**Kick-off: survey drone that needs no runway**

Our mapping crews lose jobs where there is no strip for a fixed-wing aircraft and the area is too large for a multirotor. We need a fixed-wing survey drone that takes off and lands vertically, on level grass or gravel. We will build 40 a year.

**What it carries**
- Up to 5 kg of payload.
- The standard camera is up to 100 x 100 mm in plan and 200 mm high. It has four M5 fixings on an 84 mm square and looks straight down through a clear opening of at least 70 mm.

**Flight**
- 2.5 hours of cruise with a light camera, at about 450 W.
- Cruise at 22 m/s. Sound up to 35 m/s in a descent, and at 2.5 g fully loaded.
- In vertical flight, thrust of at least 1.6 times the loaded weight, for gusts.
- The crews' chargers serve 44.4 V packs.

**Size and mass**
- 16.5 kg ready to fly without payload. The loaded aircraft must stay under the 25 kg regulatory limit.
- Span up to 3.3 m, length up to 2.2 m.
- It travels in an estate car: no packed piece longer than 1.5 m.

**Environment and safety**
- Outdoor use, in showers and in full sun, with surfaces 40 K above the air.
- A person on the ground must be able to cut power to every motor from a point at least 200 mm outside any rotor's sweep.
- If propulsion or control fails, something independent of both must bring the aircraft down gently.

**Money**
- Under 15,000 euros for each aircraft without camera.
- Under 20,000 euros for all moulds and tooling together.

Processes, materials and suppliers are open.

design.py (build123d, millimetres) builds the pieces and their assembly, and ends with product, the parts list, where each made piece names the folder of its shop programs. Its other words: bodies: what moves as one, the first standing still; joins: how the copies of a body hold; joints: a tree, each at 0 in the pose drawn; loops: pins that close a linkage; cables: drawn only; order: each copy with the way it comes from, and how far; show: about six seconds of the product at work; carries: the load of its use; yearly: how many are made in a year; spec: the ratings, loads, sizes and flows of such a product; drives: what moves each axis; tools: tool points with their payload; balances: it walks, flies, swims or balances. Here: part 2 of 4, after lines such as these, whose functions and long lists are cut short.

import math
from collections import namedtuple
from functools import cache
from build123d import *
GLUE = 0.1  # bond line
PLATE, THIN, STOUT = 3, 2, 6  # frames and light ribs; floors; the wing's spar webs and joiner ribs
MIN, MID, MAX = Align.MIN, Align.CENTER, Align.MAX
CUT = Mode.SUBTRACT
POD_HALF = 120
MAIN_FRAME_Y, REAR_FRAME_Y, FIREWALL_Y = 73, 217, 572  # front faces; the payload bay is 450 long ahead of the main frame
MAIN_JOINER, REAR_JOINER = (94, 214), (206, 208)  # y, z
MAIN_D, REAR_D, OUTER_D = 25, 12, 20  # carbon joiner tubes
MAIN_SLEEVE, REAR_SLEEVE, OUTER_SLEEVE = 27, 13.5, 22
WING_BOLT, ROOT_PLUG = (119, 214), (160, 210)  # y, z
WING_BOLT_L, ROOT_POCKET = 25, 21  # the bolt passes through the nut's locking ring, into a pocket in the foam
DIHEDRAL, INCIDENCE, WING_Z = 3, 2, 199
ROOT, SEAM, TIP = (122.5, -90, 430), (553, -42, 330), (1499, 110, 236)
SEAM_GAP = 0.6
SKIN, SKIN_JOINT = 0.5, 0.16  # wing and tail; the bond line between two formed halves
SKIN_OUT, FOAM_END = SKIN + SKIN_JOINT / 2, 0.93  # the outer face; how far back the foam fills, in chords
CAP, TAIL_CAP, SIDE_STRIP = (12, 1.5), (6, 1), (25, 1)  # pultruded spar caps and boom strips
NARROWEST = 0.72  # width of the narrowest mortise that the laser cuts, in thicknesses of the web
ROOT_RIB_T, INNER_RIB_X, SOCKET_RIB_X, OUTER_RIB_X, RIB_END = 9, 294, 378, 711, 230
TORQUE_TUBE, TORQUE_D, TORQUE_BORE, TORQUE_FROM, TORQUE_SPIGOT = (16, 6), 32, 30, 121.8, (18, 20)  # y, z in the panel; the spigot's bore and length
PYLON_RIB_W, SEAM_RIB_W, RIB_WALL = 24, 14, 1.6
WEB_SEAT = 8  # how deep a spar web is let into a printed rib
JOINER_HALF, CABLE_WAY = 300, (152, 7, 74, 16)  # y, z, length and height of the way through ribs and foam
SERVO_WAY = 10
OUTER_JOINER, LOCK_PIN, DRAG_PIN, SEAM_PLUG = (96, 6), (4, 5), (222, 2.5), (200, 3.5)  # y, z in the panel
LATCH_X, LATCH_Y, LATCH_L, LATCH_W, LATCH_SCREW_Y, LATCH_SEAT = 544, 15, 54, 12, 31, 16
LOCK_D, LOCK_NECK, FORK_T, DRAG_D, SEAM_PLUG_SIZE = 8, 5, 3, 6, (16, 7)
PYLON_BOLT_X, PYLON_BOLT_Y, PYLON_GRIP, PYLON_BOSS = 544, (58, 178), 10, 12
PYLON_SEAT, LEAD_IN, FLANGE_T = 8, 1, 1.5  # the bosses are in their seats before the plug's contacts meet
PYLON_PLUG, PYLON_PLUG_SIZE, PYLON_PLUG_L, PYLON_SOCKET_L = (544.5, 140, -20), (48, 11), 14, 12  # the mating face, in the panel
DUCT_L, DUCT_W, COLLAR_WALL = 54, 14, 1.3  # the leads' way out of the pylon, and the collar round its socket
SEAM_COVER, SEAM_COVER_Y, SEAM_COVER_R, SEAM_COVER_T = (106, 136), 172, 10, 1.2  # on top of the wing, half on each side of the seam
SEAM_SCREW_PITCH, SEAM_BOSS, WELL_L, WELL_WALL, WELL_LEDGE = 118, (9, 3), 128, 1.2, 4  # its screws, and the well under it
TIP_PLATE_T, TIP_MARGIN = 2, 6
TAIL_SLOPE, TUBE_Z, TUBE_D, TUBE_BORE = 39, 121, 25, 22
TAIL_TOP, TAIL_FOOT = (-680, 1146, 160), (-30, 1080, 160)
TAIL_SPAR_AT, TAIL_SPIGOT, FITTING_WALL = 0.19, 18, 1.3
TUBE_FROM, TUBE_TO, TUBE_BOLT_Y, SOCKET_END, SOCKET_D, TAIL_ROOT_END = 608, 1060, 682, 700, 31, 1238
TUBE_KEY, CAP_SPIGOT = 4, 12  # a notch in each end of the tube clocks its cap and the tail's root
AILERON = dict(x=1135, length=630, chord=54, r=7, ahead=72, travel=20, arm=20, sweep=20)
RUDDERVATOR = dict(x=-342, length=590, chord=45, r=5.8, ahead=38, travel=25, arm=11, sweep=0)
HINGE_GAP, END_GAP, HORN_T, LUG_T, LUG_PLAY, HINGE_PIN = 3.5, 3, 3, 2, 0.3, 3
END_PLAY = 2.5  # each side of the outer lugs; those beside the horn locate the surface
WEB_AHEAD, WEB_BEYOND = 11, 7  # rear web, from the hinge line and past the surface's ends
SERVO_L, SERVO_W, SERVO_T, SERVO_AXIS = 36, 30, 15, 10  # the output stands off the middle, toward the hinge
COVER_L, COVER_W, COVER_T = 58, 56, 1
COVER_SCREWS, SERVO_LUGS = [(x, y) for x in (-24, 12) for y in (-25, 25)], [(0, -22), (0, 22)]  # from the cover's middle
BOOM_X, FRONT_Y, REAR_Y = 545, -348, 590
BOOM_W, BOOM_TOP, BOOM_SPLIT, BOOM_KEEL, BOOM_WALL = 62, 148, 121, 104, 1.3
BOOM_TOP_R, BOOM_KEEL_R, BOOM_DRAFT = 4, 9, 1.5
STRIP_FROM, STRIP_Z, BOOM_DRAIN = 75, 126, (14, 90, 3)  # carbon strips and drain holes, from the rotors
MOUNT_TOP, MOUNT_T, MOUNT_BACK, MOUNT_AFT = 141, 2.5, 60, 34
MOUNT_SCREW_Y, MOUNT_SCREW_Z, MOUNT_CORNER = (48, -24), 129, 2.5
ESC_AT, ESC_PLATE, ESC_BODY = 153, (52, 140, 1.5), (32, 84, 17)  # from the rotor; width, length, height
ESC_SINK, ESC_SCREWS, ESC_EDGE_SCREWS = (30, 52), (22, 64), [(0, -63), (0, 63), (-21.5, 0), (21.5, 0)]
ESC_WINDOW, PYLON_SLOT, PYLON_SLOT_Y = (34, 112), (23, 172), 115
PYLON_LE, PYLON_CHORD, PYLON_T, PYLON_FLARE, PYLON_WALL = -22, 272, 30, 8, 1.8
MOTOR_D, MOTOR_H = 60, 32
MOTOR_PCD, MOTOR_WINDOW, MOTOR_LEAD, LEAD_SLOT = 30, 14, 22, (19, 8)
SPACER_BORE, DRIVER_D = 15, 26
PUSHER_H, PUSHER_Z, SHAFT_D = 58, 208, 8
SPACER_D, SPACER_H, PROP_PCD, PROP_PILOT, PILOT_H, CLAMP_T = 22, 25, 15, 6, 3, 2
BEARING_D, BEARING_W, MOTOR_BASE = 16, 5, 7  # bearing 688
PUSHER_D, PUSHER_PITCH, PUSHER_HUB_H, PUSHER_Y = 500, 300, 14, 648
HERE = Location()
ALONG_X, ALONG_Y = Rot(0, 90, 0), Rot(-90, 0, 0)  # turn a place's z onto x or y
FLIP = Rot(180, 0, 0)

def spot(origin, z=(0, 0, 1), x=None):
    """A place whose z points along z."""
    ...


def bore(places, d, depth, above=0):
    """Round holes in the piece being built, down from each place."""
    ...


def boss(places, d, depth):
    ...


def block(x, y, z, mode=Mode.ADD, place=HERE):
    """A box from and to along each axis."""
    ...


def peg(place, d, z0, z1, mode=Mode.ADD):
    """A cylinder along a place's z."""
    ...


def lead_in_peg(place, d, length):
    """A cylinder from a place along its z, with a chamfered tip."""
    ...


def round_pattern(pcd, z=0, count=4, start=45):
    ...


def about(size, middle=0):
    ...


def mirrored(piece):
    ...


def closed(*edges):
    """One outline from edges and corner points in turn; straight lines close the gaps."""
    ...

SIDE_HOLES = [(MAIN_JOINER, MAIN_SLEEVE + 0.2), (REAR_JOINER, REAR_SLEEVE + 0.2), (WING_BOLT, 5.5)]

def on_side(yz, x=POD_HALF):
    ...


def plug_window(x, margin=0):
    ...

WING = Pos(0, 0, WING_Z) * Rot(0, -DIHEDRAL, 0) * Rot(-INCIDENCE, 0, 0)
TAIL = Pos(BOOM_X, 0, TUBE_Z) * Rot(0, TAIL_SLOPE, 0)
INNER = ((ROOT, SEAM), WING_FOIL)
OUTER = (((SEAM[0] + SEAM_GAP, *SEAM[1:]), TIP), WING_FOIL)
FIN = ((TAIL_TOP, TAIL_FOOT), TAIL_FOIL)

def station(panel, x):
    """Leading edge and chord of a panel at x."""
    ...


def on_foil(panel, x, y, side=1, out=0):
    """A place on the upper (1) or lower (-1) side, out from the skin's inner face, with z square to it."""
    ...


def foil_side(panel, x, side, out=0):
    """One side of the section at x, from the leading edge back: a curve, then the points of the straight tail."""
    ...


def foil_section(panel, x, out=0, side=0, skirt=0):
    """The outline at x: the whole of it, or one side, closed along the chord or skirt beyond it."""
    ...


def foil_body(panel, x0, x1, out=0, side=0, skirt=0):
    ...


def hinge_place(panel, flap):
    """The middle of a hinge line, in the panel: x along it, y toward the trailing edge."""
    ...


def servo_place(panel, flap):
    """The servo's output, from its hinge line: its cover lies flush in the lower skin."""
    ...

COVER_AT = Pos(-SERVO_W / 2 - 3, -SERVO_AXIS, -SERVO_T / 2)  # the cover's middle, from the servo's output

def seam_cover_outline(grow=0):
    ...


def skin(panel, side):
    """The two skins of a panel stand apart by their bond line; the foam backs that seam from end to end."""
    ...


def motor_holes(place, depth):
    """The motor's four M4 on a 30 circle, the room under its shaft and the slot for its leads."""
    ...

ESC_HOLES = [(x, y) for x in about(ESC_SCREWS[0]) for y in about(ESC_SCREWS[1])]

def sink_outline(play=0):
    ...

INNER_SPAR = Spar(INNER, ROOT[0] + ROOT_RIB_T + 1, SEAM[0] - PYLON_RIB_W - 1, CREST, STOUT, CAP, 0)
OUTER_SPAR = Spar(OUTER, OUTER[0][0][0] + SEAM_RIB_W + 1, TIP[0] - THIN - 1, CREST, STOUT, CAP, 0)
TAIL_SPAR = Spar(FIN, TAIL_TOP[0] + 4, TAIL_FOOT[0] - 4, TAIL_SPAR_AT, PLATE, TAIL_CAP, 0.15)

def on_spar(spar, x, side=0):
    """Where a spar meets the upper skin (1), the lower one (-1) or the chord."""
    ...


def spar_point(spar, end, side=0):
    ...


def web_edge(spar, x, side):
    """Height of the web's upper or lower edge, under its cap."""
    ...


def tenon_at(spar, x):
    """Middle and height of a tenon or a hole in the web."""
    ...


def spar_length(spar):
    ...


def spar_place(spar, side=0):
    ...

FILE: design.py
def spar_web(spar, ribs, holes_from, lower=0, upper=0, beyond=0):
    """Plywood between the caps, with a mortise for each rib (x and thickness); its first end's corners and its far end reach on to the end ribs.

    It is whole where the joiner at its first end loads it; further on, its holes lighten it and let the foam through
    """
    length = spar_length(spar)
    stretch, sweep = length / (spar.x1 - spar.x0), abs(spar_point(spar, 1).Y - spar_point(spar, 0).Y) / (spar.x1 - spar.x0)
    with BuildPart() as part:
        with BuildSketch(Plane.XZ):
            corners = ((-lower, spar.x0, -1), (length + beyond, spar.x1, -1), (length + beyond, spar.x1, 1), (-upper, spar.x0, 1))
            Polygon(*[(along, web_edge(spar, x, side)) for along, x, side in corners], align=None)
            for x, thick in ribs:
                middle, high = tenon_at(spar, x + thick / 2)
                with Locations(((x + thick / 2 - spar.x0) * stretch, middle)):
                    Rectangle(round(max(thick * stretch + spar.web * sweep + 2 * GLUE, NARROWEST * spar.web), 1), high + 2 * GLUE, mode=CUT)
            for x in range(holes_from, int(spar.x1) - 25, 50):
                middle, high = tenon_at(spar, x)
                if all(abs(x - at - thick / 2) > 20 for at, thick in ribs):
                    with Locations(((x - spar.x0) * stretch, middle)):
                        Circle(high / 2, mode=CUT)
        extrude(amount=spar.web / 2, both=True)
    return part.part


ROOT_TENON = tenon_at(INNER_SPAR, INNER_SPAR.x0)


@cache
def make_inner_spar_web():
    """At 2.5 g its 610 N of shear load the epoxy under each cap with 2.3 MPa."""
    corners = (spar_point(INNER_SPAR, 0) + Vector(0, 0, web_edge(INNER_SPAR, INNER_SPAR.x0, side)) for side in (-1, 1))
    shoulders = [(WING * Pos(p)).position.X - POD_HALF - ROOT_RIB_T - GLUE for p in corners]
    with BuildPart() as part:
        add(spar_web(INNER_SPAR, [(INNER_RIB_X, STOUT), (SOCKET_RIB_X, STOUT)], INNER_RIB_X + 45, *shoulders, WEB_SEAT))
        block((-ROOT_RIB_T - 1, 5), about(STOUT), about(ROOT_TENON[1], ROOT_TENON[0]))  # goes into the root rib
    return part.part


@cache
def make_outer_spar_web():
    ribs = [(OUTER_RIB_X, STOUT), *((FLAP_RIB_X[f"Aileron {name} rib"], PLATE) for name in ("inner", "outer"))]
    return spar_web(OUTER_SPAR, ribs, OUTER_RIB_X + 55, WEB_SEAT, WEB_SEAT, 0.55)


def carbon_strip(length, section):
    with BuildPart() as part:
        block((0, length), about(section[0]), (-GLUE - section[1], -GLUE))
    return part.part


def spar_cap(spar):
    return carbon_strip(round(spar_length(spar) - 1), spar.cap)


def in_panel(yz, x=0):
    """A place in a wing panel, with its z along the span."""
    return spot((x, *yz), (1, 0, 0), (0, 1, 0))


def in_root_rib(place):
    """Where the x axis of a place in the panel passes the middle of the root rib, seen from the pod."""
    a, b = ((WING * place * Pos(x, 0, 0)).position for x in (0, 100))
    p = a + (b - a) * ((POD_HALF + ROOT_RIB_T / 2 - a.X) / (b.X - a.X))
    return on_side((p.Y, p.Z)) * Rot(0, 0, -INCIDENCE)


def make_root_rib():
    """Stands upright against the pod's side, and passes the spar's shear and the torque tube's moment to the joiners"""
    x, middle = ROOT[0] + ROOT_RIB_T, POD_HALF + ROOT_RIB_T / 2
    upright = Pos(POD_HALF - x, 0, WING_Z + middle * math.tan(math.radians(DIHEDRAL)) + 0.08) * Rot(-INCIDENCE, 0, 0)
    with BuildPart() as part:
        extrude(Face(foil_section(INNER, x, -0.16)).moved(upright), ROOT_RIB_T, dir=(1, 0, 0))
        block((100, 140), (ROOT[1] + 0.94 * ROOT[2], 400), (150, 250), CUT)
        for yz, d in SIDE_HOLES:
            bore([on_side(yz)], d, 0, ROOT_RIB_T)
        extrude(plug_window(POD_HALF), ROOT_RIB_T, mode=CUT)
        bore([in_root_rib(Pos(0, *TORQUE_TUBE))], TORQUE_D + 0.7, 0, ROOT_RIB_T)
        block(about(STOUT + 0.6), about(ROOT_TENON[1] + 0.7), (0, ROOT_RIB_T), CUT, in_root_rib(spar_place(INNER_SPAR) * Pos(0, 0, ROOT_TENON[0])))
        for y, z, d in ((-40, 215, 20), (240, 202, 12)):  # the foam is poured in here
            bore([on_side((y, z))], d, 0, ROOT_RIB_T)
    return part.part


def flat_rib(spar, x, holes=(), cable_way=CABLE_WAY, thick=PLATE, end=None):
    """A rib from the spar back to y = end, with a tenon through the web and notched round the caps"""
    le, chord = station(spar.panel, x + thick)
    front, back = sorted(on_spar(spar, at).Y for at in (x, x + thick))
    middle, high = tenon_at(spar, x + thick / 2)
    with BuildPart() as part:
        extrude(Face(foil_section(spar.panel, x + thick, -GLUE)), thick, dir=(-1, 0, 0))
        block(about(20, x), (-200, back + spar.web / 2 + GLUE), (-50, 50), CUT)
        block(about(20, x), (end or le + 0.9 * chord, 2000), (-50, 50), CUT)
        for side in (1, -1):
            block(about(20, x), (0, back + spar.cap[0] / 2 + 0.4), sorted((web_edge(spar, x + thick, side), side * 50)), CUT)
        block((x, x + thick), (front - spar.web / 2, back + spar.web), about(high, middle))
        for place, d in holes:
            bore([place], d, thick)
        with BuildSketch(Plane(in_panel(cable_way[:2], x))):
            SlotOverall(*cable_way[2:])
        extrude(amount=thick, mode=CUT)
    return part.part


def joiner_in_rib(yz):
    """Where a level joiner passes the middle of the inner rib."""
    a, b = ((WING.inverse() * on_side(yz, x)).position for x in (0, 400))
    p = a + (b - a) * ((INNER_RIB_X + STOUT / 2 - a.X) / (b.X - a.X))
    return in_panel((p.Y, p.Z), INNER_RIB_X + STOUT)


def make_inner_rib():
    """Takes the wing's bending from the joiners' ends to the spar, 610 N at 2.5 g"""
    holes = [(joiner_in_rib(MAIN_JOINER), MAIN_SLEEVE + 0.4), (joiner_in_rib(REAR_JOINER), REAR_SLEEVE + 0.4)]
    return flat_rib(INNER_SPAR, INNER_RIB_X, holes, thick=STOUT, end=RIB_END)


def make_socket_rib():
    return flat_rib(INNER_SPAR, SOCKET_RIB_X, [(in_panel(OUTER_JOINER, SOCKET_RIB_X + STOUT), OUTER_SLEEVE + 0.2)], thick=STOUT, end=RIB_END)


def make_outer_rib():
    return flat_rib(OUTER_SPAR, OUTER_RIB_X, [(in_panel(OUTER_JOINER, OUTER_RIB_X + STOUT), OUTER_D + 0.2)], (184, 4, 56, 10), STOUT, RIB_END)


PYLON_FACES = [Pos(PYLON_BOLT_X, y, on_foil(INNER, PYLON_BOLT_X, y, -1, -PYLON_SEAT).position.Z) for y in PYLON_BOLT_Y]  # where the pylon's bosses seat in the rib
PYLON_BOLTS = [p * Pos(0, 0, PYLON_GRIP) for p in PYLON_FACES]
PYLON_WASHERS = [p * Pos(0, 0, -1) for p in PYLON_BOLTS]
PYLON_SOCKET = spot(PYLON_PLUG, (0, 0, 1), (0, 1, 0))
LATCH_INSERT = Pos(LATCH_X, LATCH_SCREW_Y, LATCH_SEAT)
LATCH_SCREW = LATCH_INSERT * Pos(0, 0, 2.5)


def latch_outline(play=0):
    with BuildSketch(Plane.XY.offset(LATCH_SEAT)) as outline:
        with Locations((LATCH_X, LATCH_Y)):
            SlotOverall(LATCH_L + 2 * play, LATCH_W + 2 * play, rotation=90)
    return outline.sketch


def plug_seat(place, size, depth):
    with BuildSketch(Plane(place)) as window:
        SlotOverall(size[0] + 0.3, size[1] + 0.3)
    extrude(window.sketch, depth, mode=CUT)


def dished_rib(panel, x0, x1, dish, solid):
    """A printed rib that fills the section from x0 to x1, dished out over the span dish but for the solid stretches of y"""
    le, chord = station(panel, x0)
    with BuildPart() as room:
        add(foil_body(panel, *dish, -RIB_WALL - GLUE))
        for y in (*solid, (le + 0.88 * chord, 400)):
            block(about(200, x0), y, (-50, 50), CUT)
    with BuildPart() as part:
        add(foil_body(panel, x0, x1, -GLUE))
        block(about(200, x0), (le + 0.95 * chord, 400), (-50, 50), CUT)
        add(room.part, mode=CUT)
    return part.part


SEAM_RIB_X = OUTER[0][0][0]
COVER_SPANS = {INNER: (SEAM[0] + (SEAM_GAP - SEAM_COVER[0]) / 2, SEAM[0]), OUTER: (SEAM_RIB_X, SEAM[0] + (SEAM_GAP + SEAM_COVER[0]) / 2)}
WELLS = {INNER: (COVER_SPANS[INNER][0] - WELL_LEDGE, SEAM[0] - PYLON_RIB_W), OUTER: (SEAM_RIB_X + SEAM_RIB_W, COVER_SPANS[OUTER][1] + WELL_LEDGE)}
SEAM_INSERTS = {panel: [on_foil(panel, sum(span) / 2, y, 1, SKIN_OUT - SEAM_BOSS[1]) for y in about(SEAM_SCREW_PITCH, SEAM_COVER_Y)] for panel, span in COVER_SPANS.items()}
SEAM_SCREWS = {panel: [p * Pos(0, 0, SEAM_COVER_T) for p in places] for panel, places in SEAM_INSERTS.items()}


def under_seam_cover(panel, grow=0):
    """The cover's place on a panel, from its underside up."""
    with BuildPart() as part:
        extrude(seam_cover_outline(grow), 40)
        add(foil_body(panel, COVER_SPANS[panel][0] - 70, COVER_SPANS[panel][1] + 70, SKIN_OUT - SEAM_COVER_T - grow / 10), mode=CUT)
    return part.part


@cache
def seam_cover(panel):
    """Lies flush in the upper skin, over the backs of the connectors."""
    with BuildPart() as part:
        add(under_seam_cover(panel))
        add(foil_body(panel, *COVER_SPANS[panel], SKIN_OUT), mode=Mode.INTERSECT)
        for place in SEAM_INSERTS[panel]:
            peg(place, SEAM_BOSS[0], 0, SEAM_BOSS[1] - 0.5)
        bore(SEAM_SCREWS[panel], 3.4, SEAM_COVER_T)
        bore(SEAM_SCREWS[panel], 6.4, 0, SEAM_BOSS[1])
    return part.part


def make_inner_seam_cover_left():
    return seam_cover(INNER)


def make_inner_seam_cover_right():
    return mirrored(seam_cover(INNER))


def make_outer_seam_cover_left():
    return seam_cover(OUTER)


def make_outer_seam_cover_right():
    return mirrored(seam_cover(OUTER))


def with_well(rib, panel):
    """A printed rib with the well under its seam cover: walls that keep the foam out, a ledge, and a post for each screw"""
    (x0, x1), inner = WELLS[panel], panel is INNER
    open_x = (x0 + 2 * WELL_LEDGE, x1 + 2) if inner else (x0 - 2, x1 - 2 * WELL_LEDGE)
    with BuildPart() as well:
        block((x0, x1), about(SEAM_COVER[1] + 2 * WELL_LEDGE, SEAM_COVER_Y), (2, 40))
        add(foil_body(panel, x0 - 3, x1 + 3, -GLUE - 2), mode=CUT)
        block(open_x, about(SEAM_COVER[1] - 2 * WELL_LEDGE, SEAM_COVER_Y), (0, 40), CUT)
        block(about(WELL_WALL, x0 + WELL_WALL / 2 if inner else x1 - WELL_WALL / 2), about(WELL_L, SEAM_COVER_Y), (-40, 40))
        for y in about(WELL_L - WELL_WALL, SEAM_COVER_Y):
            block((x0, x1), about(WELL_WALL, y), (-40, 40))
        boss(SEAM_INSERTS[panel], SEAM_BOSS[0], 9)
        add(foil_body(panel, x0 - 1, x1 + 1, -2.5 * GLUE), mode=Mode.INTERSECT)
    with BuildPart() as part:
        add([rib, well.part])
        add(under_seam_cover(panel, 0.3), mode=CUT)
        bore(SEAM_INSERTS[panel], SEAM_BOSS[0] + 0.6, 0, 5)
        bore(SEAM_INSERTS[panel], 4, 7.8)
    return part.part


@cache
def make_pylon_rib_left():
    """Ends the inner wing: carries the boom, the outer panel and its latch, and turns the torque tube"""
    x0, x1 = SEAM[0] - PYLON_RIB_W, SEAM[0]
    solid = [(LOCK_PIN[0] - 11, LATCH_SCREW_Y + 5.5), about(17, PYLON_BOLT_Y[0]), about(27, OUTER_JOINER[0]), about(18, PYLON_BOLT_Y[1]), about(12, DRAG_PIN[0])]
    with BuildPart() as part:
        add(with_well(dished_rib(INNER, x0, x1, (x0 - 1, x1 - PLATE), solid), INNER))
        with BuildSketch(Plane(in_panel(CABLE_WAY[:2], WELLS[INNER][0]))):
            SlotOverall(*CABLE_WAY[2:])
        extrude(amount=WELL_WALL, mode=CUT)
        bore([in_panel(OUTER_JOINER, x1)], OUTER_SLEEVE + 0.3, x1 - WELLS[INNER][0] + 1)
        for yz, d in ((LOCK_PIN, LOCK_D + 0.3), (DRAG_PIN, DRAG_D + 0.3)):  # the joiner locates the panel; the pins have slots along the chord
            with BuildSketch(Plane(in_panel(yz, x1))):
                SlotOverall(d + 1, d)
            extrude(amount=-PYLON_RIB_W + 2, mode=CUT)
        spigot = in_panel(TORQUE_TUBE, x0) * FLIP
        lead_in_peg(spigot, TORQUE_BORE - 2 * GLUE, TORQUE_SPIGOT[1])
        peg(spigot, TORQUE_SPIGOT[0], 0, TORQUE_SPIGOT[1], CUT)
        plug_seat(in_panel(SEAM_PLUG, x1), SEAM_PLUG_SIZE, -PYLON_RIB_W)
        with BuildSketch(Plane(PYLON_SOCKET).offset(PLATE + FLANGE_T + 2 * GLUE)):  # the socket's flange stops on this collar
            SlotOverall(*(size + 0.3 + 2 * COLLAR_WALL for size in PYLON_PLUG_SIZE))
        extrude(amount=PYLON_SOCKET_L - PLATE - FLANGE_T)
        plug_seat(PYLON_SOCKET, PYLON_PLUG_SIZE, PYLON_SOCKET_L + 1)
        block(about(2 * WEB_SEAT + 0.6, spar_length(INNER_SPAR)), about(STOUT + 0.3), (-50, 50), CUT, spar_place(INNER_SPAR))
        for face, slot in zip(PYLON_FACES, (0, 1)):  # the front boss locates the pylon; the rear one has a slot along the chord
            for d, reach in ((PYLON_BOSS + 0.3, -PYLON_SEAT - 5), (5.6, 40)):
                with BuildSketch(Plane(face)):
                    SlotOverall(d + slot, d, rotation=90) if slot else Circle(d / 2)
                extrude(amount=reach, mode=CUT)
        bore(PYLON_WASHERS, 10.6, 0, 30)
        extrude(latch_outline(0.3), 30, mode=CUT)
        block(about(FORK_T + 0.4, LATCH_X), about(16.6, LOCK_PIN[0]), (LOCK_PIN[1] - 7, 30), CUT)
        bore([LATCH_INSERT], 4, 8)
    return part.part


def make_pylon_rib_right():
    return mirrored(make_pylon_rib_left())


@cache
def make_seam_rib_left():
    """Begins the outer wing: holds its joiner, pins and plug"""
    x1 = SEAM_RIB_X + SEAM_RIB_W
    solid = [about(14, LOCK_PIN[0]), about(15, spar_point(OUTER_SPAR, 0).Y), about(26, OUTER_JOINER[0]), about(11, DRAG_PIN[0])]
    with BuildPart() as part:
        add(with_well(dished_rib(OUTER, SEAM_RIB_X, x1, (SEAM_RIB_X + THIN, x1 + 1), solid), OUTER))
        bore([in_panel(SEAM_PLUG, WELLS[OUTER][1])], SERVO_WAY, WELL_WALL)
        for yz, d in ((OUTER_JOINER, OUTER_D), (LOCK_PIN, LOCK_D), (DRAG_PIN, DRAG_D)):
            bore([in_panel(yz, x1)], d + 0.3, SEAM_RIB_W)
        plug_seat(in_panel(SEAM_PLUG, x1), SEAM_PLUG_SIZE, -SEAM_RIB_W)
        block(about(2 * WEB_SEAT + 0.6), about(STOUT + 0.3), (-50, 50), CUT, spar_place(OUTER_SPAR))
    return part.part


def make_seam_rib_right():
    return mirrored(make_seam_rib_left())


@cache
def make_wing_latch_left():
    """A flush cap with a fork that drops over the lock pin's neck."""
    with BuildPart() as part:
        extrude(latch_outline(), 30)
        add(foil_body(INNER, SEAM[0] - PYLON_RIB_W, SEAM[0], SKIN_OUT), mode=Mode.INTERSECT)
        block(about(FORK_T, LATCH_X), about(16, LOCK_PIN[0]), (LOCK_PIN[1] - 6, LATCH_SEAT + 1))
        bore([in_panel(LOCK_PIN, LATCH_X + FORK_T)], LOCK_NECK + 0.4, 2 * FORK_T)
        block(about(10, LATCH_X), about(LOCK_NECK + 0.4, LOCK_PIN[0]), (-10, LOCK_PIN[1]), CUT)
        bore([LATCH_SCREW], 3.4, 5)
        bore([LATCH_SCREW], 6.5, 0, 20)
    return part.part


def make_wing_latch_right():
    return mirrored(make_wing_latch_left())


LOCK_AT = spot((SEAM_RIB_X + SEAM_RIB_W, *LOCK_PIN), (-1, 0, 0))
LOCK_GROOVE = about(FORK_T + 0.4, SEAM_RIB_X + SEAM_RIB_W - LATCH_X)
LOCK_HEAD, LOCK_L, LOCK_CONE = (12, 2), 34, 4


def make_lock_pin():
    """The wing latch drops into its groove"""
    r, neck, (g0, g1) = LOCK_D / 2, LOCK_NECK / 2, LOCK_GROOVE
    with BuildPart() as part:
        with BuildSketch(Plane.XZ):
            Polygon((0, -LOCK_HEAD[1]), (LOCK_HEAD[0] / 2, -LOCK_HEAD[1]), (LOCK_HEAD[0] / 2, 0), (r, 0), (r, g0), (neck, g0), (neck, g1), (r, g1),
                    (r, LOCK_L - LOCK_CONE), (r - 1.5, LOCK_L), (0, LOCK_L), align=None)
        revolve(axis=Axis.Z)
    return part.part


def make_tip_rib():
    """Closes the wing under its tip plate"""
    with BuildPart() as part:
        extrude(Face(foil_section(OUTER, TIP[0], -GLUE)), THIN, dir=(-1, 0, 0))
        block(about(20, TIP[0]), (TIP[1] + 0.95 * TIP[2], 400), (-50, 50), CUT)
        bore([in_panel((TIP[1] + at * TIP[2], 4), TIP[0]) for at in (0.17, 0.5)], 12, THIN)  # the foam is poured in here
    return part.part


def make_tip_plate():
    """The wing's section with a margin all round, and a square end."""
    (upper, (top, _)), (lower, (bottom, _)) = (foil_side(OUTER, TIP[0], side, TIP_MARGIN) for side in (1, -1))
    with BuildPart() as part:
        extrude(Face(closed(upper, top + Vector(0, 3, 3), bottom + Vector(0, 3, 0), lower.reversed())).moved(Pos(GLUE, 0, 0)), TIP_PLATE_T, dir=(1, 0, 0))
    return part.part


# ---------------------------------------------------------------- control surfaces and their servos

NOTCH, END_NOTCH = LUG_T + 2 * LUG_PLAY, LUG_T + 2 * END_PLAY
FLAP_WALL, PIN_SEAT, TANG = 0.9, 20, 5


def flap_outline(flap, wall=0):
    """A round nose on the hinge line, and two flats to the trailing edge."""
    r, tail = flap["r"] - wall, (flap["chord"] + 1, 0.9) if not wall else (flap["chord"] - 4, 0.4)
    lean = math.asin((r - tail[1]) / tail[0])
    y, z = r * math.sin(lean), r * math.cos(lean)
    return Face(closed(Edge.make_three_point_arc((0, y, z), (0, -r, 0), (0, y, -z)), (0, tail[0], -tail[1]), (0, *tail)))


def flap_dowel(flap):
    return Pos(0, flap["chord"] * 0.45, 0) * ALONG_X


def half_length(flap):
    return (flap["length"] - HORN_T) / 2 - GLUE


def flap_half(flap):
    """Hollow, with a close notch for the lug at the horn and a deep one for the lug at its far end; two of them and the horn make one surface"""
    half, r = half_length(flap) / 2, flap["r"]
    with BuildPart() as room:
        extrude(flap_outline(flap, FLAP_WALL), half + 1, both=True)
        block(about(2 * half + 4), about(FLAP_WALL, flap["chord"] * 0.45), (-9, 9), CUT)  # web
        for end in (-1, 1):
            block(about(2 * PIN_SEAT, end * half), (-9, r + 1.5), (-9, 9), CUT)
            block(about(2 * PIN_SEAT, end * half), about(6, flap["chord"] * 0.45), (-9, 9), CUT)
    with BuildPart() as part:
        extrude(flap_outline(flap), half, both=True)
        add(room.part, mode=CUT)
        for end, notch in ((-1, NOTCH), (1, END_NOTCH)):
            block(about(2 * notch, end * half), (-9, r), (-9, 9), CUT)
            for line in (ALONG_X, flap_dowel(flap)):
                peg(Pos(end * half, 0, 0) * line, HINGE_PIN + 0.1, -PIN_SEAT - 1, PIN_SEAT + 1, CUT)
    return part.part


def make_aileron_half():
    return flap_half(AILERON)


def make_ruddervator_half():
    return flap_half(RUDDERVATOR)


def link(flap):
    """The pushrod's pin, from the hinge line or from the servo's output."""
    lean = math.radians(flap["sweep"])
    return Pos(0, flap["arm"] * math.sin(lean), -flap["arm"] * math.cos(lean)) * ALONG_X


def horn(flap):
    """The surface's own section, with the arm under it"""
    _, y, z = link(flap).position
    front = max(y - 6, -3)
    with BuildPart() as part:
        extrude(flap_outline(flap), HORN_T / 2, both=True)
        with BuildSketch(Plane.YZ):
            Polygon((front, 0), (front, 1 - flap["r"]), (y - 3.9, z - 0.4), (y + 3, z - 2.5), (flap["arm"] + 4, 0), align=None)
            with Locations((y, z)):
                Circle(4)
        extrude(amount=HORN_T / 2, both=True)
        for line in (ALONG_X, flap_dowel(flap)):
            peg(line, HINGE_PIN + 0.1, -HORN_T, HORN_T, CUT)
        peg(link(flap), 3, -HORN_T, HORN_T, CUT)  # M3
    return part.part


def make_aileron_horn():
    return horn(AILERON)


def make_ruddervator_horn():
    return horn(RUDDERVATOR)


def make_hinge_lug():
    """Its tang is bonded through the rear web"""
    with BuildPart() as part:
        with BuildSketch(Plane.YZ):
            Circle(3.8)
            with Locations((-WEB_AHEAD + GLUE, 0)):
                Rectangle(WEB_AHEAD - GLUE, 6.4, align=(MIN, MID))
                Rectangle(TANG, 4, align=(MAX, MID))
            Circle(HINGE_PIN / 2 + 0.05, mode=CUT)
        extrude(amount=LUG_T / 2, both=True)
    return part.part


def lug_places(flap):
    inner = HORN_T / 2 + GLUE + NOTCH / 2
    return [Pos(s * x, 0, 0) for s in (-1, 1) for x in (inner, flap["length"] / 2 - END_NOTCH / 2)]


def rear_web(panel, flap):
    """Closes the panel ahead of the hinge, with a slot for each lug"""
    hinge, heights = hinge_place(panel, flap), []
    for x in about(flap["length"] + 2 * WEB_BEYOND):
        p = (hinge * Pos(x, -WEB_AHEAD, 0)).position
        heights += [abs((hinge.inverse() * on_foil(panel, p.X, p.Y, side)).position.Z) for side in (1, -1)]
    with BuildPart() as part:
        block(about(flap["length"] + 2 * WEB_BEYOND), (-WEB_AHEAD - PLATE, -WEB_AHEAD), about(round(2 * min(heights) - 0.15, 1)))
        for place in lug_places(flap):
            block(about(LUG_T + 0.2), (-20, 0), about(4.2), CUT, place)
    return part.part


def make_aileron_web():
    return rear_web(OUTER, AILERON)


def make_ruddervator_web():
    return rear_web(FIN, RUDDERVATOR)


def end_rib_x(panel, flap, end):
    """Where the rib stands that carries the rear web's first (-1) or last (1) end."""
    xs = [(hinge_place(panel, flap) * Pos(end * (flap["length"] / 2 + WEB_BEYOND), -y, 0)).position.X for y in (WEB_AHEAD, WEB_AHEAD + PLATE)]
    return max(xs) + GLUE / 2 if end > 0 else min(xs) - GLUE / 2 - PLATE


FLAP_RIB_X = {"Aileron inner rib": end_rib_x(OUTER, AILERON, -1), "Aileron outer rib": end_rib_x(OUTER, AILERON, 1), "Tail top rib": end_rib_x(FIN, RUDDERVATOR, -1)}


def make_aileron_inner_rib():
    return flat_rib(OUTER_SPAR, FLAP_RIB_X["Aileron inner rib"], cable_way=(160, 4, 100, 11))


def make_aileron_outer_rib():
    return flat_rib(OUTER_SPAR, FLAP_RIB_X["Aileron outer rib"], cable_way=(225, 4, 64, 10))


def make_tail_top_rib():
    return flat_rib(TAIL_SPAR, FLAP_RIB_X["Tail top rib"], cable_way=(1204, 0, 44, 8))


COVER_SCREW_PLACES = [COVER_AT * Pos(x, y, -COVER_T) * FLIP for x, y in COVER_SCREWS]
SERVO_SCREW_PLACES = [COVER_AT * Pos(x, y, SERVO_T / 2 - 1) * FLIP for x, y in SERVO_LUGS]


@cache
def servo_frame(panel, flap_name):
    """Bonded round the opening in the lower skin; the servo and its cover are screwed to it from below"""
    flap = {"aileron": AILERON, "ruddervator": RUDDERVATOR}[flap_name]
    place = hinge_place(panel, flap) * servo_place(panel, flap)
    with BuildPart() as part:
        block(about(COVER_W + 12), about(COVER_L + 5), (-3, 2.5), place=COVER_AT)
        block(about(21), about(54), (0, SERVO_T - 1), place=COVER_AT)
        for x, y in COVER_SCREWS:
            peg(COVER_AT * Pos(x, y, 0), 6.5, 0, 8)
        add(foil_body(panel, flap["x"] - 90, flap["x"] + 60, -GLUE).moved(place.inverse()), mode=Mode.INTERSECT)
        block(about(COVER_W + 1), about(COVER_L + 1), (-5, 0), CUT, COVER_AT)
        block(about(SERVO_W + 0.6), about(SERVO_L + 0.6), (-5, 20), CUT, COVER_AT)
        block(about(16.6), about(51), (-5, SERVO_T / 2 + 1), CUT, COVER_AT)
        block((-4, 3), (-SERVO_AXIS - SERVO_L / 2, 12), (-12, 12), CUT)
        block((-2.5, 9), (-13, 17), (-12, 12), CUT)  # room for arm and eye
        bore(COVER_SCREW_PLACES + SERVO_SCREW_PLACES, 1.7, 12)
    return part.part


def make_aileron_servo_frame_left():
    return servo_frame(OUTER, "aileron")


def make_aileron_servo_frame_right():
    return mirrored(servo_frame(OUTER, "aileron"))


def make_tail_servo_frame_left():
    return servo_frame(FIN, "ruddervator")


def make_tail_servo_frame_right():
    return mirrored(servo_frame(FIN, "ruddervator"))


def make_servo_cover():
    """Lies flush in the lower skin"""
    with BuildPart() as part:
        with BuildSketch():
            RectangleRounded(COVER_W, COVER_L, 4)
            with Locations(*COVER_SCREWS):
                Circle(1.25, mode=CUT)
            with Locations((-COVER_AT.position.X - 2.8, SERVO_AXIS - 13)):  # one corner is left open for arm and pushrod
                RectangleRounded(40, 40, 2, align=MIN, mode=CUT)
        extrude(amount=COVER_T / 2, both=True)
    return part.part


# ---------------------------------------------------------------- booms

BOOM = Pos(BOOM_X, 0, 0)
FRONT, REAR = Pos(0, FRONT_Y, 0), Pos(0, REAR_Y, 0) * Rot(0, 0, 180)  # under each rotor, with y toward the wing
BOOM_BONDED = BOOM_WALL + GLUE
ESC_PLACE = Pos(0, ESC_AT, BOOM_TOP + GLUE)  # bedded on sealant
EDGE_INSERTS = [Pos(x, ESC_AT + y, BOOM_TOP - BOOM_BONDED) for x, y in ESC_EDGE_SCREWS]
MOUNT_FOOT = BOOM_SPLIT + 0.3


def side_screws(ys, r):
    return [spot((s * r, y, MOUNT_SCREW_Z), (s, 0, 0)) for y in ys for s in (1, -1)]


def mount_screws(front, r=BOOM_W / 2):
    """One at each side and one in the nose of a front mount; two at each side of a rear one."""
    return side_screws(MOUNT_SCREW_Y[:1], r) + [spot((0, -r, MOUNT_SCREW_Z), (0, -1, 0))] if front else side_screws(MOUNT_SCREW_Y, r)

def boom_section(up, depth=0, skirt=0, top=BOOM_TOP):
    """The upper (1) or lower (-1) half across the boom, in the XZ plane, that far under the skin and carried skirt past the split."""
    z, r = (top - depth, BOOM_TOP_R) if up > 0 else (BOOM_KEEL + depth, BOOM_KEEL_R)
    half = lambda at: BOOM_W / 2 - depth - up * (at - BOOM_SPLIT) * math.tan(math.radians(BOOM_DRAFT))
    foot = BOOM_SPLIT - up * skirt
    with BuildSketch(Plane.XZ) as section:
        Polygon(*[(half(foot), foot), (half(z), z), (-half(z), z), (-half(foot), foot)][::up], align=None)
        fillet(section.vertices().group_by(Axis.Y)[-1 if up > 0 else 0], max(r - depth, 0.6))
    return section.sketch


def tub_body(end, depth=0, skirt=0):
    """The boom's lower half from a round nose about the origin to y = end."""
    with BuildPart() as part:
        extrude(boom_section(-1, depth, skirt), end, dir=(0, 1, 0))
        revolve(split(boom_section(-1, depth, skirt), Plane.YZ, mode=Mode.PRIVATE), Axis((0, 0, 0), (0, 0, -1)), 180)
    return part.part


TUB_END = REAR_Y + MOUNT_AFT - FRONT_Y
DECK_SPAN = (FRONT_Y + MOUNT_BACK, REAR_Y - MOUNT_BACK)
BOOM_DRAINS = [Pos(BOOM_DRAIN[0], y, BOOM_KEEL) * FLIP for y in (BOOM_DRAIN[1], REAR_Y - FRONT_Y - BOOM_DRAIN[1])]
BOOM_LEAN = math.tan(math.radians(BOOM_DRAFT))
# A carbon strip along each side laps the seam of the two halves and locates them; with one along the floor, they keep the thin walls from buckling
STRIP_EDGES = [BOOM_W / 2 - BOOM_WALL - abs(z - BOOM_SPLIT) * BOOM_LEAN for z in about(SIDE_STRIP[0], STRIP_Z)]
SIDE_STRIPS = [spot((s * sum(STRIP_EDGES) / 2, STRIP_FROM, STRIP_Z), (s * SIDE_STRIP[0], 0, STRIP_EDGES[0] - STRIP_EDGES[1]), (0, 1, 0)) for s in (1, -1)]
FLOOR_STRIP, STRIP_L = spot((0, STRIP_FROM, BOOM_KEEL + BOOM_WALL), (0, 0, -1), (0, 1, 0)), REAR_Y - FRONT_Y - 2 * STRIP_FROM


def make_boom_bottom():
    with BuildPart() as part:
        add(tub_body(TUB_END, 0, -GLUE))
        add(tub_body(TUB_END + 1, BOOM_WALL, 1), mode=CUT)
        bore(BOOM_DRAINS, BOOM_DRAIN[2], 3)
    return part.part


def boom_openings():
    with BuildSketch() as openings:
        with Locations(*[(0, (end * ESC_PLACE).position.Y) for end in (FRONT, REAR)]):
            RectangleRounded(*ESC_WINDOW, 4)
        with Locations((0, PYLON_SLOT_Y)):
            RectangleRounded(*PYLON_SLOT, 3)
    return openings.sketch


BOOM_TOP_HOLES = [end * p * Pos(0, 0, BOOM_BONDED) for end in (FRONT, REAR) for p in EDGE_INSERTS]


def make_boom_top():
    with BuildPart() as part:
        extrude(boom_section(1, 0, -GLUE).moved(Pos(0, DECK_SPAN[0], 0)), DECK_SPAN[1] - DECK_SPAN[0], dir=(0, 1, 0))
        extrude(boom_section(1, BOOM_WALL, 1), REAR_Y, both=True, mode=CUT)
        extrude(boom_openings(), 200, mode=CUT)
        bore(BOOM_TOP_HOLES, 3.4, 3)
    return part.part


PLUG_HALF, PLUG_TOP = BOOM_W / 2 - MOUNT_T - GLUE, MOUNT_TOP - MOUNT_T
PLUG_SHOULDER, END_ROOM = MOUNT_BACK - 0.2, 50
TUBE_LINE = spot((0, 0, TUBE_Z), (0, 1, 0))


def boom_end(front):
    """Bonded into the boom's end: carries the motor mount and the controller's plate"""
    start, saddle = 0 if front else -MOUNT_AFT, ESC_AT + ESC_PLATE[1] / 2
    with BuildPart() as part:
        add(tub_body(MOUNT_BACK + 14, BOOM_BONDED))
        if not front:
            extrude(boom_section(-1, BOOM_BONDED), MOUNT_AFT + 1, dir=(0, -1, 0))
        with BuildSketch(Plane.XY.offset(BOOM_SPLIT)):
            Rectangle(2 * PLUG_HALF, MOUNT_BACK + 1, align=(MID, MIN))
            Circle(PLUG_HALF) if front else Rectangle(2 * PLUG_HALF, MOUNT_AFT + 1, align=(MID, MAX))
        extrude(amount=PLUG_TOP - BOOM_SPLIT)
        if not front:  # clear of the mount's bends
            for s in (1, -1):
                block(about(4.4), (start, MOUNT_BACK), about(4.4), CUT, Pos(s * PLUG_HALF, 0, PLUG_TOP) * Rot(0, 45, 0))
        extrude(boom_section(1, BOOM_BONDED).moved(Pos(0, MOUNT_BACK, 0)), saddle - MOUNT_BACK, dir=(0, 1, 0))
        extrude(boom_section(1, BOOM_BONDED + RIB_WALL, 1).moved(Pos(0, MOUNT_BACK + THIN, 0)), saddle, dir=(0, 1, 0), mode=CUT)
        block(about(80), (MOUNT_BACK + 14, 300), (100, STRIP_Z + SIDE_STRIP[0] / 2 + 0.5), CUT)
        boss([p * Pos(0, 0, -0.5) for p in EDGE_INSERTS], 8, 7.5)
        with BuildSketch(Plane.XY.offset(BOOM_KEEL + 3.4)):  # room for the motor's screws and leads
            with Locations((0, 17.5 if front else 14.5)):
                SlotOverall(85, END_ROOM, rotation=90) if front else RectangleRounded(END_ROOM, 91, 6)
        extrude(amount=PLUG_TOP - BOOM_KEEL, mode=CUT)
        block(about(END_ROOM), (30, MOUNT_BACK + 15), (BOOM_KEEL + 3.4, PLUG_TOP - 1), CUT)
        boss([p * Pos(0, 0, -1) for p in mount_screws(front, PLUG_HALF)], 9, 6.5)
        with BuildSketch(Plane(ESC_PLACE)):
            RectangleRounded(*ESC_WINDOW, 4)
        extrude(amount=-12, mode=CUT)
        bore(EDGE_INSERTS, 4, 9, 1)
        bore(mount_screws(front, PLUG_HALF), 4, 12, 1)
    return part.part


def make_front_boom_end():
    return boom_end(True)


TUBE_BOLT = spot((SOCKET_D / 2 - 1, TUBE_BOLT_Y, TUBE_Z), (1, 0, 0))
TAIL_PLUG = spot((0, TUBE_FROM, TUBE_Z), (0, 1, 0), (1, 0, 0))
TAIL_SOCKET = spot((0, REAR_Y - TUBE_FROM + 0.3, TUBE_Z), (0, 1, 0), (1, 0, 0))  # in the rear boom end


def make_rear_boom_end():
    """Runs on behind the mount as the tail tube's socket."""
    back, high = -MOUNT_AFT - 0.3, MOUNT_TOP - BOOM_KEEL
    with BuildPart() as part:
        add(boom_end(False))
        for y, wide, tall, z, r in ((back, BOOM_W, high, BOOM_KEEL + high / 2, 7), (back - 30, SOCKET_D + 2, SOCKET_D + 2, TUBE_Z, SOCKET_D / 2)):
            with BuildSketch(Plane.XZ.offset(-y)):
                with Locations((0, z)):
                    RectangleRounded(wide, tall, r)
        loft()
        peg(TUBE_LINE, SOCKET_D, REAR_Y - SOCKET_END, back - 10)
        peg(TUBE_LINE, TUBE_D + 0.3, REAR_Y - SOCKET_END, TAIL_SOCKET.position.Y, CUT)
        with Locations(TUBE_LINE * Pos(0, 0, REAR_Y - SOCKET_END)):  # lead-in
            Cone(TUBE_D / 2 + 1, TUBE_D / 2, 1, align=(MID, MID, MIN), mode=CUT)
        block(about(END_ROOM + 1), about(PLATE, TAIL_SOCKET.position.Y + PLATE / 2), (BOOM_KEEL + 3, TUBE_Z + TUBE_D / 2))  # holds the tail's socket
        plug_seat(TAIL_SOCKET, SEAM_PLUG_SIZE, PLATE)
        for s in (1, -1):  # flats for the cross bolt
            place = spot((s * (SOCKET_D / 2 - 1), REAR_Y - TUBE_BOLT_Y, TUBE_Z), (s, 0, 0))
            bore([place], 4.2, SOCKET_D / 2)
            bore([place], 10, 0, 3)
    return part.part


def tube_key(z, play=0, mode=Mode.ADD, place=HERE):
    """A key in the top of the tail tube's wall, or its notch, from and to along the tube."""
    block(about(TUBE_KEY + play), (0.2 - TUBE_D / 2 - 5 * play, 0.6 - TUBE_BORE / 2), z, mode, place)


def make_tube_cap():
    """Holds the servo's plug in the tail tube's mouth; it stops on its shoulder, and its key sets the plug level"""
    with BuildPart() as part:
        lead_in_peg(Pos(0, 0, THIN) * FLIP, TUBE_D, THIN)
        peg(HERE, TUBE_BORE - 2 * GLUE, THIN, THIN + CAP_SPIGOT)
        tube_key((THIN, THIN + TUBE_KEY - 0.2))
        peg(HERE, TUBE_BORE - 2.4, THIN, THIN + CAP_SPIGOT, CUT)
        plug_seat(HERE, SEAM_PLUG_SIZE, THIN)
    return part.part


def make_front_motor_mount():
    """A cap over the boom's nose."""
    with BuildPart() as part:
        for r, top, back, mode in ((BOOM_W / 2, MOUNT_TOP, PLUG_SHOULDER, Mode.ADD), (BOOM_W / 2 - MOUNT_T, PLUG_TOP, MOUNT_BACK, CUT)):
            with BuildSketch(Plane.XY.offset(MOUNT_FOOT)):
                Circle(r)
                Rectangle(2 * r, back, align=(MID, MIN))
            extrude(amount=top - MOUNT_FOOT, mode=mode)
        motor_holes(Pos(0, 0, MOUNT_TOP), MOUNT_T)
        bore(mount_screws(True), 3.4, 4, 1)
    return part.part


def make_rear_motor_mount():
    """A channel over the boom's rear end."""
    with BuildPart() as part:
        for wall, mode in ((0, Mode.ADD), (MOUNT_T, CUT)):
            with BuildSketch(Plane.XZ.offset(MOUNT_AFT)) as section:
                with Locations((0, MOUNT_FOOT)):
                    Rectangle(BOOM_W - 2 * wall, MOUNT_TOP - wall - MOUNT_FOOT, align=(MID, MIN))
                fillet(section.vertices().group_by(Axis.Y)[-1], MOUNT_CORNER + MOUNT_T - wall)
            extrude(amount=-MOUNT_AFT - PLUG_SHOULDER, mode=mode)
        motor_holes(Pos(0, 0, MOUNT_TOP), MOUNT_T)
        bore(mount_screws(False), 3.4, 4, 1)
    return part.part


def make_controller_plate():
    with BuildPart() as part:
        with BuildSketch():
            RectangleRounded(*ESC_PLATE[:2], 5)
            add(sink_outline(0.4), mode=CUT)
            with Locations(*ESC_HOLES, *ESC_EDGE_SCREWS):
                Circle(1.7, mode=CUT)
        extrude(amount=ESC_PLATE[2])
    return part.part


def pylon_section(z, out=0):
    """The pylon's streamlined outline at height z, grown by out."""
    strut = (((0, PYLON_LE, PYLON_CHORD), (1, PYLON_LE, PYLON_CHORD)), ((PYLON_T / 2 / PYLON_CHORD, 0.2),) * 2)
    return Face(foil_section(strut, 0, out)).moved(Pos(BOOM_X, 0, z) * ALONG_X)


PYLON_INSERTS = [WING * p for p in PYLON_FACES]
PLUG_SHELF = PLATE + 2 * GLUE + FLANGE_T + PLATE / 2


@cache
def make_pylon_left():
    foot, top, edge = BOOM_TOP + GLUE, 235, 0.6
    with BuildPart() as room:
        extrude(pylon_section(foot + PYLON_WALL, edge - PYLON_WALL), top - foot, dir=(0, 0, 1))
        for y in PYLON_BOLT_Y:  # a column under each bolt
            block(about(60, BOOM_X), about(13, y), (100, 300), CUT)
        block(about(66), about(60), about(PLATE, PLUG_SHELF), CUT, WING * PYLON_SOCKET * FLIP)  # the plug's collar rests on this shelf
    with BuildPart() as part:
        flare = [(PYLON_FLARE * (1 - math.cos(a)), PYLON_FLARE * (1 - math.sin(a))) for a in map(math.radians, (20, 40, 60, 90))]
        loft([pylon_section(foot, edge + flare[0][1]), *(pylon_section(foot + z, edge + out) for z, out in flare), pylon_section(top, edge)], ruled=True)
        add(room.part, mode=CUT)
        wing = Face(foil_section(INNER, PYLON_BOLT_X, SKIN_OUT + 0.4, -1, 40)).moved(WING)
        extrude(wing, 40, both=True, mode=CUT)
        for s in (1, -1):  # cheeks that reach down to the boom's floor
            block(about(THIN, BOOM_X + s * (PYLON_SLOT[0] / 2 - 1.3)), about(PYLON_SLOT[1] - 7, PYLON_SLOT_Y), (BOOM_KEEL + BOOM_BONDED, foot + 0.5))
        block(about(DUCT_W, BOOM_X), about(DUCT_L, PYLON_PLUG[1]), (foot - 1, foot + PYLON_WALL + 1), CUT)
        plug_seat(WING * PYLON_SOCKET * FLIP, PYLON_PLUG_SIZE, PYLON_PLUG_L)
        for place in PYLON_INSERTS:
            lead_in_peg(place * Pos(0, 0, -2 * PYLON_SEAT), PYLON_BOSS, 2 * PYLON_SEAT)
        bore(PYLON_INSERTS, 6, 13)
    return part.part


def make_pylon_right():
    return mirrored(make_pylon_left())


def make_propeller_spacer():
    with BuildPart() as part:
        peg(HERE, SPACER_D, 0, SPACER_H)
        peg(HERE, PROP_PILOT - 0.04, SPACER_H, SPACER_H + PILOT_H)  # centres the propeller
        chamfer(part.edges().filter_by(GeomType.CIRCLE).sort_by(Axis.Z)[-1], 0.5)
        peg(HERE, SHAFT_D, 0, SPACER_BORE, CUT)  # over the motor's shaft
        bore(round_pattern(PROP_PCD, SPACER_H), 3.2, SPACER_H)
    return part.part


def make_propeller_clamp():
    with BuildPart() as part:
        peg(HERE, SPACER_D + 3, 0, CLAMP_T)
        bore(round_pattern(PROP_PCD, CLAMP_T), 3.2, CLAMP_T)
    return part.part


DRIVER_H = PUSHER_Y - FIREWALL_Y - PLATE - PUSHER_H


def make_pusher_driver():
    """Sets the propeller clear of the pod's tail"""
    with BuildPart() as part:
        peg(HERE, DRIVER_D, 0, DRIVER_H)
        chamfer(part.edges().filter_by(GeomType.CIRCLE), 0.5)
        peg(HERE, SHAFT_D, 0, DRIVER_H, CUT)
    return part.part


# ---------------------------------------------------------------- tail

def make_tail_top_skin_left():
    return skin(FIN, 1)


def make_tail_top_skin_right():
    return mirrored(skin(FIN, 1))


def make_tail_bottom_skin_left():
    return skin(FIN, -1)


def make_tail_bottom_skin_right():
    return mirrored(skin(FIN, -1))


@cache
def make_tail_spar():
    """With its caps it bows 2 mm under the panel's 62 N."""
    return spar_web(TAIL_SPAR, [(FLAP_RIB_X["Tail top rib"], PLATE)], TAIL_TOP[0] + 75)


def cap_room(spar, play):
    """Takes the room of both caps out of the piece being built."""
    for side in (1, -1):
        block((-20, spar_length(spar) + play), about(spar.cap[0] + 2 * play), (-spar.cap[1] - 2 * GLUE, 5), CUT, spar_place(spar, side))


def tail_spigot(x0, x1, reach):
    """Goes between the skins, back to the fraction reach of the chord, with a slot for the spar and its caps"""
    le, chord = station(FIN, x0)
    with BuildPart() as part:
        add(foil_body(FIN, x0, x1, -GLUE))
        block(about(100, x0), (le + reach * chord, 2000), (-20, 20), CUT)
        block((-0.5, spar_length(TAIL_SPAR) + 0.5), about(TAIL_SPAR.web + 0.2), (-20, 20), CUT, spar_place(TAIL_SPAR))
        cap_room(TAIL_SPAR, 0.2)
    return part.part


def tail_hollow(x0, x1, ahead, behind):
    """The room in a tail fitting, between two fractions of the chord"""
    le, chord = station(FIN, (x0 + x1) / 2)
    with BuildPart() as room:
        add(foil_body(FIN, x0, x1, -FITTING_WALL))
        block(about(200, x0), (le + ahead * chord, le + behind * chord), (-20, 20), Mode.INTERSECT)
    return room.part


@cache
def make_tail_root_left():
    r, foot = TUBE_D / 2, TAIL_FOOT[0]
    with BuildPart() as part:
        with BuildSketch(Plane(BOOM * Pos(0, 0, TUBE_Z))):
            with BuildLine():
                Polyline((0, TAIL_ROOT_END), (0, TUBE_TO - 50), (TUBE_BORE / 2 - GLUE, TUBE_TO - 50), (TUBE_BORE / 2 - GLUE, TUBE_TO), (r, TUBE_TO), (r, 1150))
                TangentArc((r, 1150), (2.5, TAIL_ROOT_END), tangent=(0, 1))
                Line((2.5, TAIL_ROOT_END), (0, TAIL_ROOT_END))
            make_face()
        revolve(axis=Axis((BOOM_X, 0, TUBE_Z), (0, 1, 0)))
        add(foil_body(FIN, foot + GLUE, 1, SKIN).moved(TAIL))
        add(tail_spigot(foot - TAIL_SPIGOT, foot + 1, 0.6).moved(TAIL))
        tube_key((TUBE_TO - TUBE_KEY + 0.2, TUBE_TO + 1), place=BOOM * TAIL_PLUG * Pos(0, 0, -TUBE_FROM))
        peg(BOOM * TUBE_LINE, TUBE_BORE - 4, TUBE_TO - 51, 1185, CUT)  # cable way
        add(tail_hollow(foot - TAIL_SPIGOT - 1, 0, 0.24, 0.57).moved(TAIL), mode=CUT)
        add(tail_hollow(foot + 3, -r - 1, 0.04, 0.8).moved(TAIL), mode=CUT)
    return part.part


def make_tail_root_right():
    return mirrored(make_tail_root_left())


def make_tail_apex():
    top, slope = TAIL_TOP[0] - GLUE, math.radians(TAIL_SLOPE)
    end = (TAIL * Pos(top, 0, 0)).position
    bend = Axis((0, 0, end.Z - end.X / math.tan(slope)), (0, -1, 0))
    with BuildPart() as part:
        revolve(Face(foil_section(FIN, top, SKIN)).moved(TAIL), bend, 2 * TAIL_SLOPE)
        spigot = tail_spigot(top, top + TAIL_SPIGOT, 0.85).moved(TAIL)
        add([spigot, mirrored(spigot)])
        inside = Face(foil_section(FIN, top, SKIN - FITTING_WALL - 0.3)).moved(TAIL).rotate(bend, 4)
        revolve(inside, bend, 2 * TAIL_SLOPE - 8, mode=CUT)
        way = tail_hollow(top - 6, top + TAIL_SPIGOT + 1, 0.24, 0.57).moved(TAIL)
        add([way, mirrored(way)], mode=CUT)
    return part.part


# ---------------------------------------------------------------- foam
# Wing and tail are closed in their jigs and poured full of rigid foam, which bonds itself to skins, spars and ribs. It holds the skins to 18 MPa against wrinkling;
# 40 K of sun puts 8 MPa into them. Silicone cores keep the cable ways and servo bays free, and are pulled out afterwards

def foam_body(spar, x0, x1, web, ribs):
    """What the skins, the spar and the ribs (x, thickness and rear end) leave of a panel."""
    (le0, c0), (le1, c1) = (station(spar.panel, x) for x in (x0, x1))
    with BuildPart() as part:
        add(foil_body(spar.panel, x0, x1, -GLUE))
        with BuildSketch():
            Polygon((x0, le0 - 5), (x1, le1 - 5), (x1, le1 + FOAM_END * c1), (x0, le0 + FOAM_END * c0), align=None)
        extrude(amount=50, both=True, mode=Mode.INTERSECT)
        cap_room(spar._replace(x1=spar.x1 + 20), GLUE)
        add(web.moved(spar_place(spar)), mode=CUT)
        for x, thick, end in ribs:
            block((x - GLUE / 2, x + thick + GLUE / 2), (on_spar(spar, x).Y - spar.web, end + GLUE), (-50, 50), CUT)
    return part.part


def flap_room(panel, flap, way):
    """Takes the control surface, its web, the lugs' tangs, the servo's bay and the way of its lead out of the foam being built."""
    hinge = hinge_place(panel, flap)
    block(about(flap["length"] + 2 * WEB_BEYOND + 10), (-WEB_AHEAD - PLATE - GLUE / 2, 100), (-30, 30), CUT, hinge)
    for place in lug_places(flap):
        block(about(LUG_T + 1), (-WEB_AHEAD - TANG - 0.5, 0), about(5), CUT, hinge * place)
    block(about(COVER_W + 12 + GLUE), about(COVER_L + 5 + GLUE), (-10, SERVO_T + 1 if panel is OUTER else 30), CUT, hinge * servo_place(panel, flap) * COVER_AT)
    peg(spot(way[0], way[1] - way[0]), SERVO_WAY, -10, (way[1] - way[0]).length + 10, CUT)


def beside_servo(panel, flap, at):
    return (hinge_place(panel, flap) * servo_place(panel, flap) * at).position


AILERON_WAY = (Vector(WELLS[OUTER][1], *SEAM_PLUG), beside_servo(OUTER, AILERON, Pos(-SERVO_W - 25, -SERVO_AXIS, 2)))
TAIL_WAY = (Vector(TAIL_FOOT[0] - TAIL_SPIGOT, 1142, 0), beside_servo(FIN, RUDDERVATOR, Pos(20, -22, 0)))


@cache
def make_inner_wing_foam_left():
    level = WING.inverse()
    with BuildPart() as part:
        add(foam_body(INNER_SPAR, ROOT[0], WELLS[INNER][1] - GLUE, make_inner_spar_web(), [(x, STOUT, RIB_END) for x in (INNER_RIB_X, SOCKET_RIB_X)]))
        block((0, POD_HALF + ROOT_RIB_T + GLUE), about(800), (100, 300), CUT, level)
        block((WELLS[INNER][0] - GLUE, SEAM[0]), about(SEAM_COVER[1] + 2 * (WELL_LEDGE + GLUE), SEAM_COVER_Y), (-50, 50), CUT)
        peg(in_panel(TORQUE_TUBE), TORQUE_D + GLUE, 0, SEAM[0], CUT)
        peg(in_panel(OUTER_JOINER), OUTER_SLEEVE + GLUE, SOCKET_RIB_X - 2.5, SEAM[0], CUT)
        for yz, d in ((MAIN_JOINER, MAIN_SLEEVE), (REAR_JOINER, REAR_SLEEVE)):
            peg(level * on_side(yz, 0), d + GLUE, 0, JOINER_HALF + 2.5, CUT)
        block((100, POD_HALF + ROOT_POCKET), (WING_BOLT[0] - 8, ROOT_PLUG[0] + 29), about(28, WING_BOLT[1] - 1), CUT, level)  # anchor nut and root plug
        with BuildSketch(Plane(in_panel(CABLE_WAY[:2]))):
            SlotOverall(*CABLE_WAY[2:])
        extrude(amount=SEAM[0], mode=CUT)
    return part.part


@cache
def make_outer_wing_foam_left():
    ribs = [(OUTER_RIB_X, STOUT, RIB_END), *((FLAP_RIB_X[f"Aileron {name} rib"], PLATE, 400) for name in ("inner", "outer"))]
    with BuildPart() as part:
        add(foam_body(OUTER_SPAR, WELLS[OUTER][0] + GLUE, TIP[0] - THIN - GLUE, make_outer_spar_web(), ribs))
        block((SEAM[0], WELLS[OUTER][1] + GLUE), about(SEAM_COVER[1] + 2 * (WELL_LEDGE + GLUE), SEAM_COVER_Y), (-50, 50), CUT)
        peg(in_panel(OUTER_JOINER), OUTER_D + GLUE, 0, JOINER_END + GLUE, CUT)
        peg(in_panel(LOCK_PIN), LOCK_HEAD[0] + 1, 0, WELLS[OUTER][0] + LOCK_HEAD[1] + GLUE, CUT)
        flap_room(OUTER, AILERON, AILERON_WAY)
    return part.part


@cache
def make_tail_foam_left():
    with BuildPart() as part:
        add(foam_body(TAIL_SPAR, FLAP_RIB_X["Tail top rib"] + PLATE + GLUE, TAIL_FOOT[0] - TAIL_SPIGOT - GLUE, make_tail_spar(), []))
        flap_room(FIN, RUDDERVATOR, TAIL_WAY)
    return part.part


def make_inner_wing_foam_right():
    return mirrored(make_inner_wing_foam_left())


def make_outer_wing_foam_right():
    return mirrored(make_outer_wing_foam_left())


def make_tail_foam_right():
    return mirrored(make_tail_foam_left())


# ---------------------------------------------------------------- bought pieces

def motor_stator(high):
    """Base, bearing tube and the 24-slot core of an outrunner"""
    with BuildPart() as part:
        peg(HERE, MOTOR_D - 2, 0, MOTOR_BASE)
        peg(HERE, BEARING_D + 5, 0, high - 10)
        peg(HERE, 32, MOTOR_BASE + 4, high - 10)
        with Locations(*round_pattern(39, MOTOR_BASE + 4, 24, 0)):
            Box(19, 2.2, high - MOTOR_BASE - 14, align=(MID, MID, MIN))
        with Locations(*round_pattern(49, MOTOR_BASE + 4, 24, 0)):
            Box(1.4, 5, high - MOTOR_BASE - 14, align=(MID, MID, MIN))
        peg(HERE, BEARING_D - 2, 0, high, CUT)
        for z in ((0, 3 + BEARING_W), (high - 10 - BEARING_W, high)):
            peg(HERE, BEARING_D, *z, CUT)
        bore(round_pattern(MOTOR_PCD, MOTOR_BASE), 4, MOTOR_BASE)
        bore(round_pattern(48, MOTOR_BASE, 3, 150)[::2] + [Pos(0, -24, MOTOR_BASE)], 5, MOTOR_BASE)  # drains
    return part.part


def motor_winding(high):
    """A coil round each tooth, and the ring that joins them"""
    with BuildPart() as part:
        with Locations(*round_pattern(41, MOTOR_BASE + 2, 24, 0)):
            Box(6, 4.2, high - MOTOR_BASE - 10, align=(MID, MID, MIN))
        peg(HERE, 38, MOTOR_BASE + 2, MOTOR_BASE + 3.5)
        peg(HERE, 34, 0, high, CUT)
        with Locations(*round_pattern(39, MOTOR_BASE + 4, 24, 0)):
            Box(19, 2.2, high - MOTOR_BASE - 14, align=(MID, MID, MIN), mode=CUT)
    return part.part


def motor_rotor(high, shaft):
    """The bell with its 28 magnets, vents, shaft and clip."""
    with BuildPart() as part:
        peg(HERE, MOTOR_D, MOTOR_BASE + 1, high)
        chamfer(part.edges().filter_by(GeomType.CIRCLE).sort_by(Axis.Z)[-1], 1.5)
        peg(HERE, MOTOR_D - 4, 0, high - 3, CUT)
        with Locations(*round_pattern(54, MOTOR_BASE + 3, 28, 0)):
            Box(2.4, 4.6, high - MOTOR_BASE - 12, align=(MID, MID, MIN))
        bore(round_pattern(40, high, 6, 0), 11, 3)
        peg(HERE, SPACER_D, high - 9, high)
        peg(HERE, 10.6, high - 9.95, high)
        peg(HERE, SHAFT_D - 0.04, 1, high + shaft)
        peg(HERE, 10.6, 1.95, 2.95)
    return part.part


def make_lift_stator():
    return motor_stator(MOTOR_H)


def make_lift_winding():
    return motor_winding(MOTOR_H)
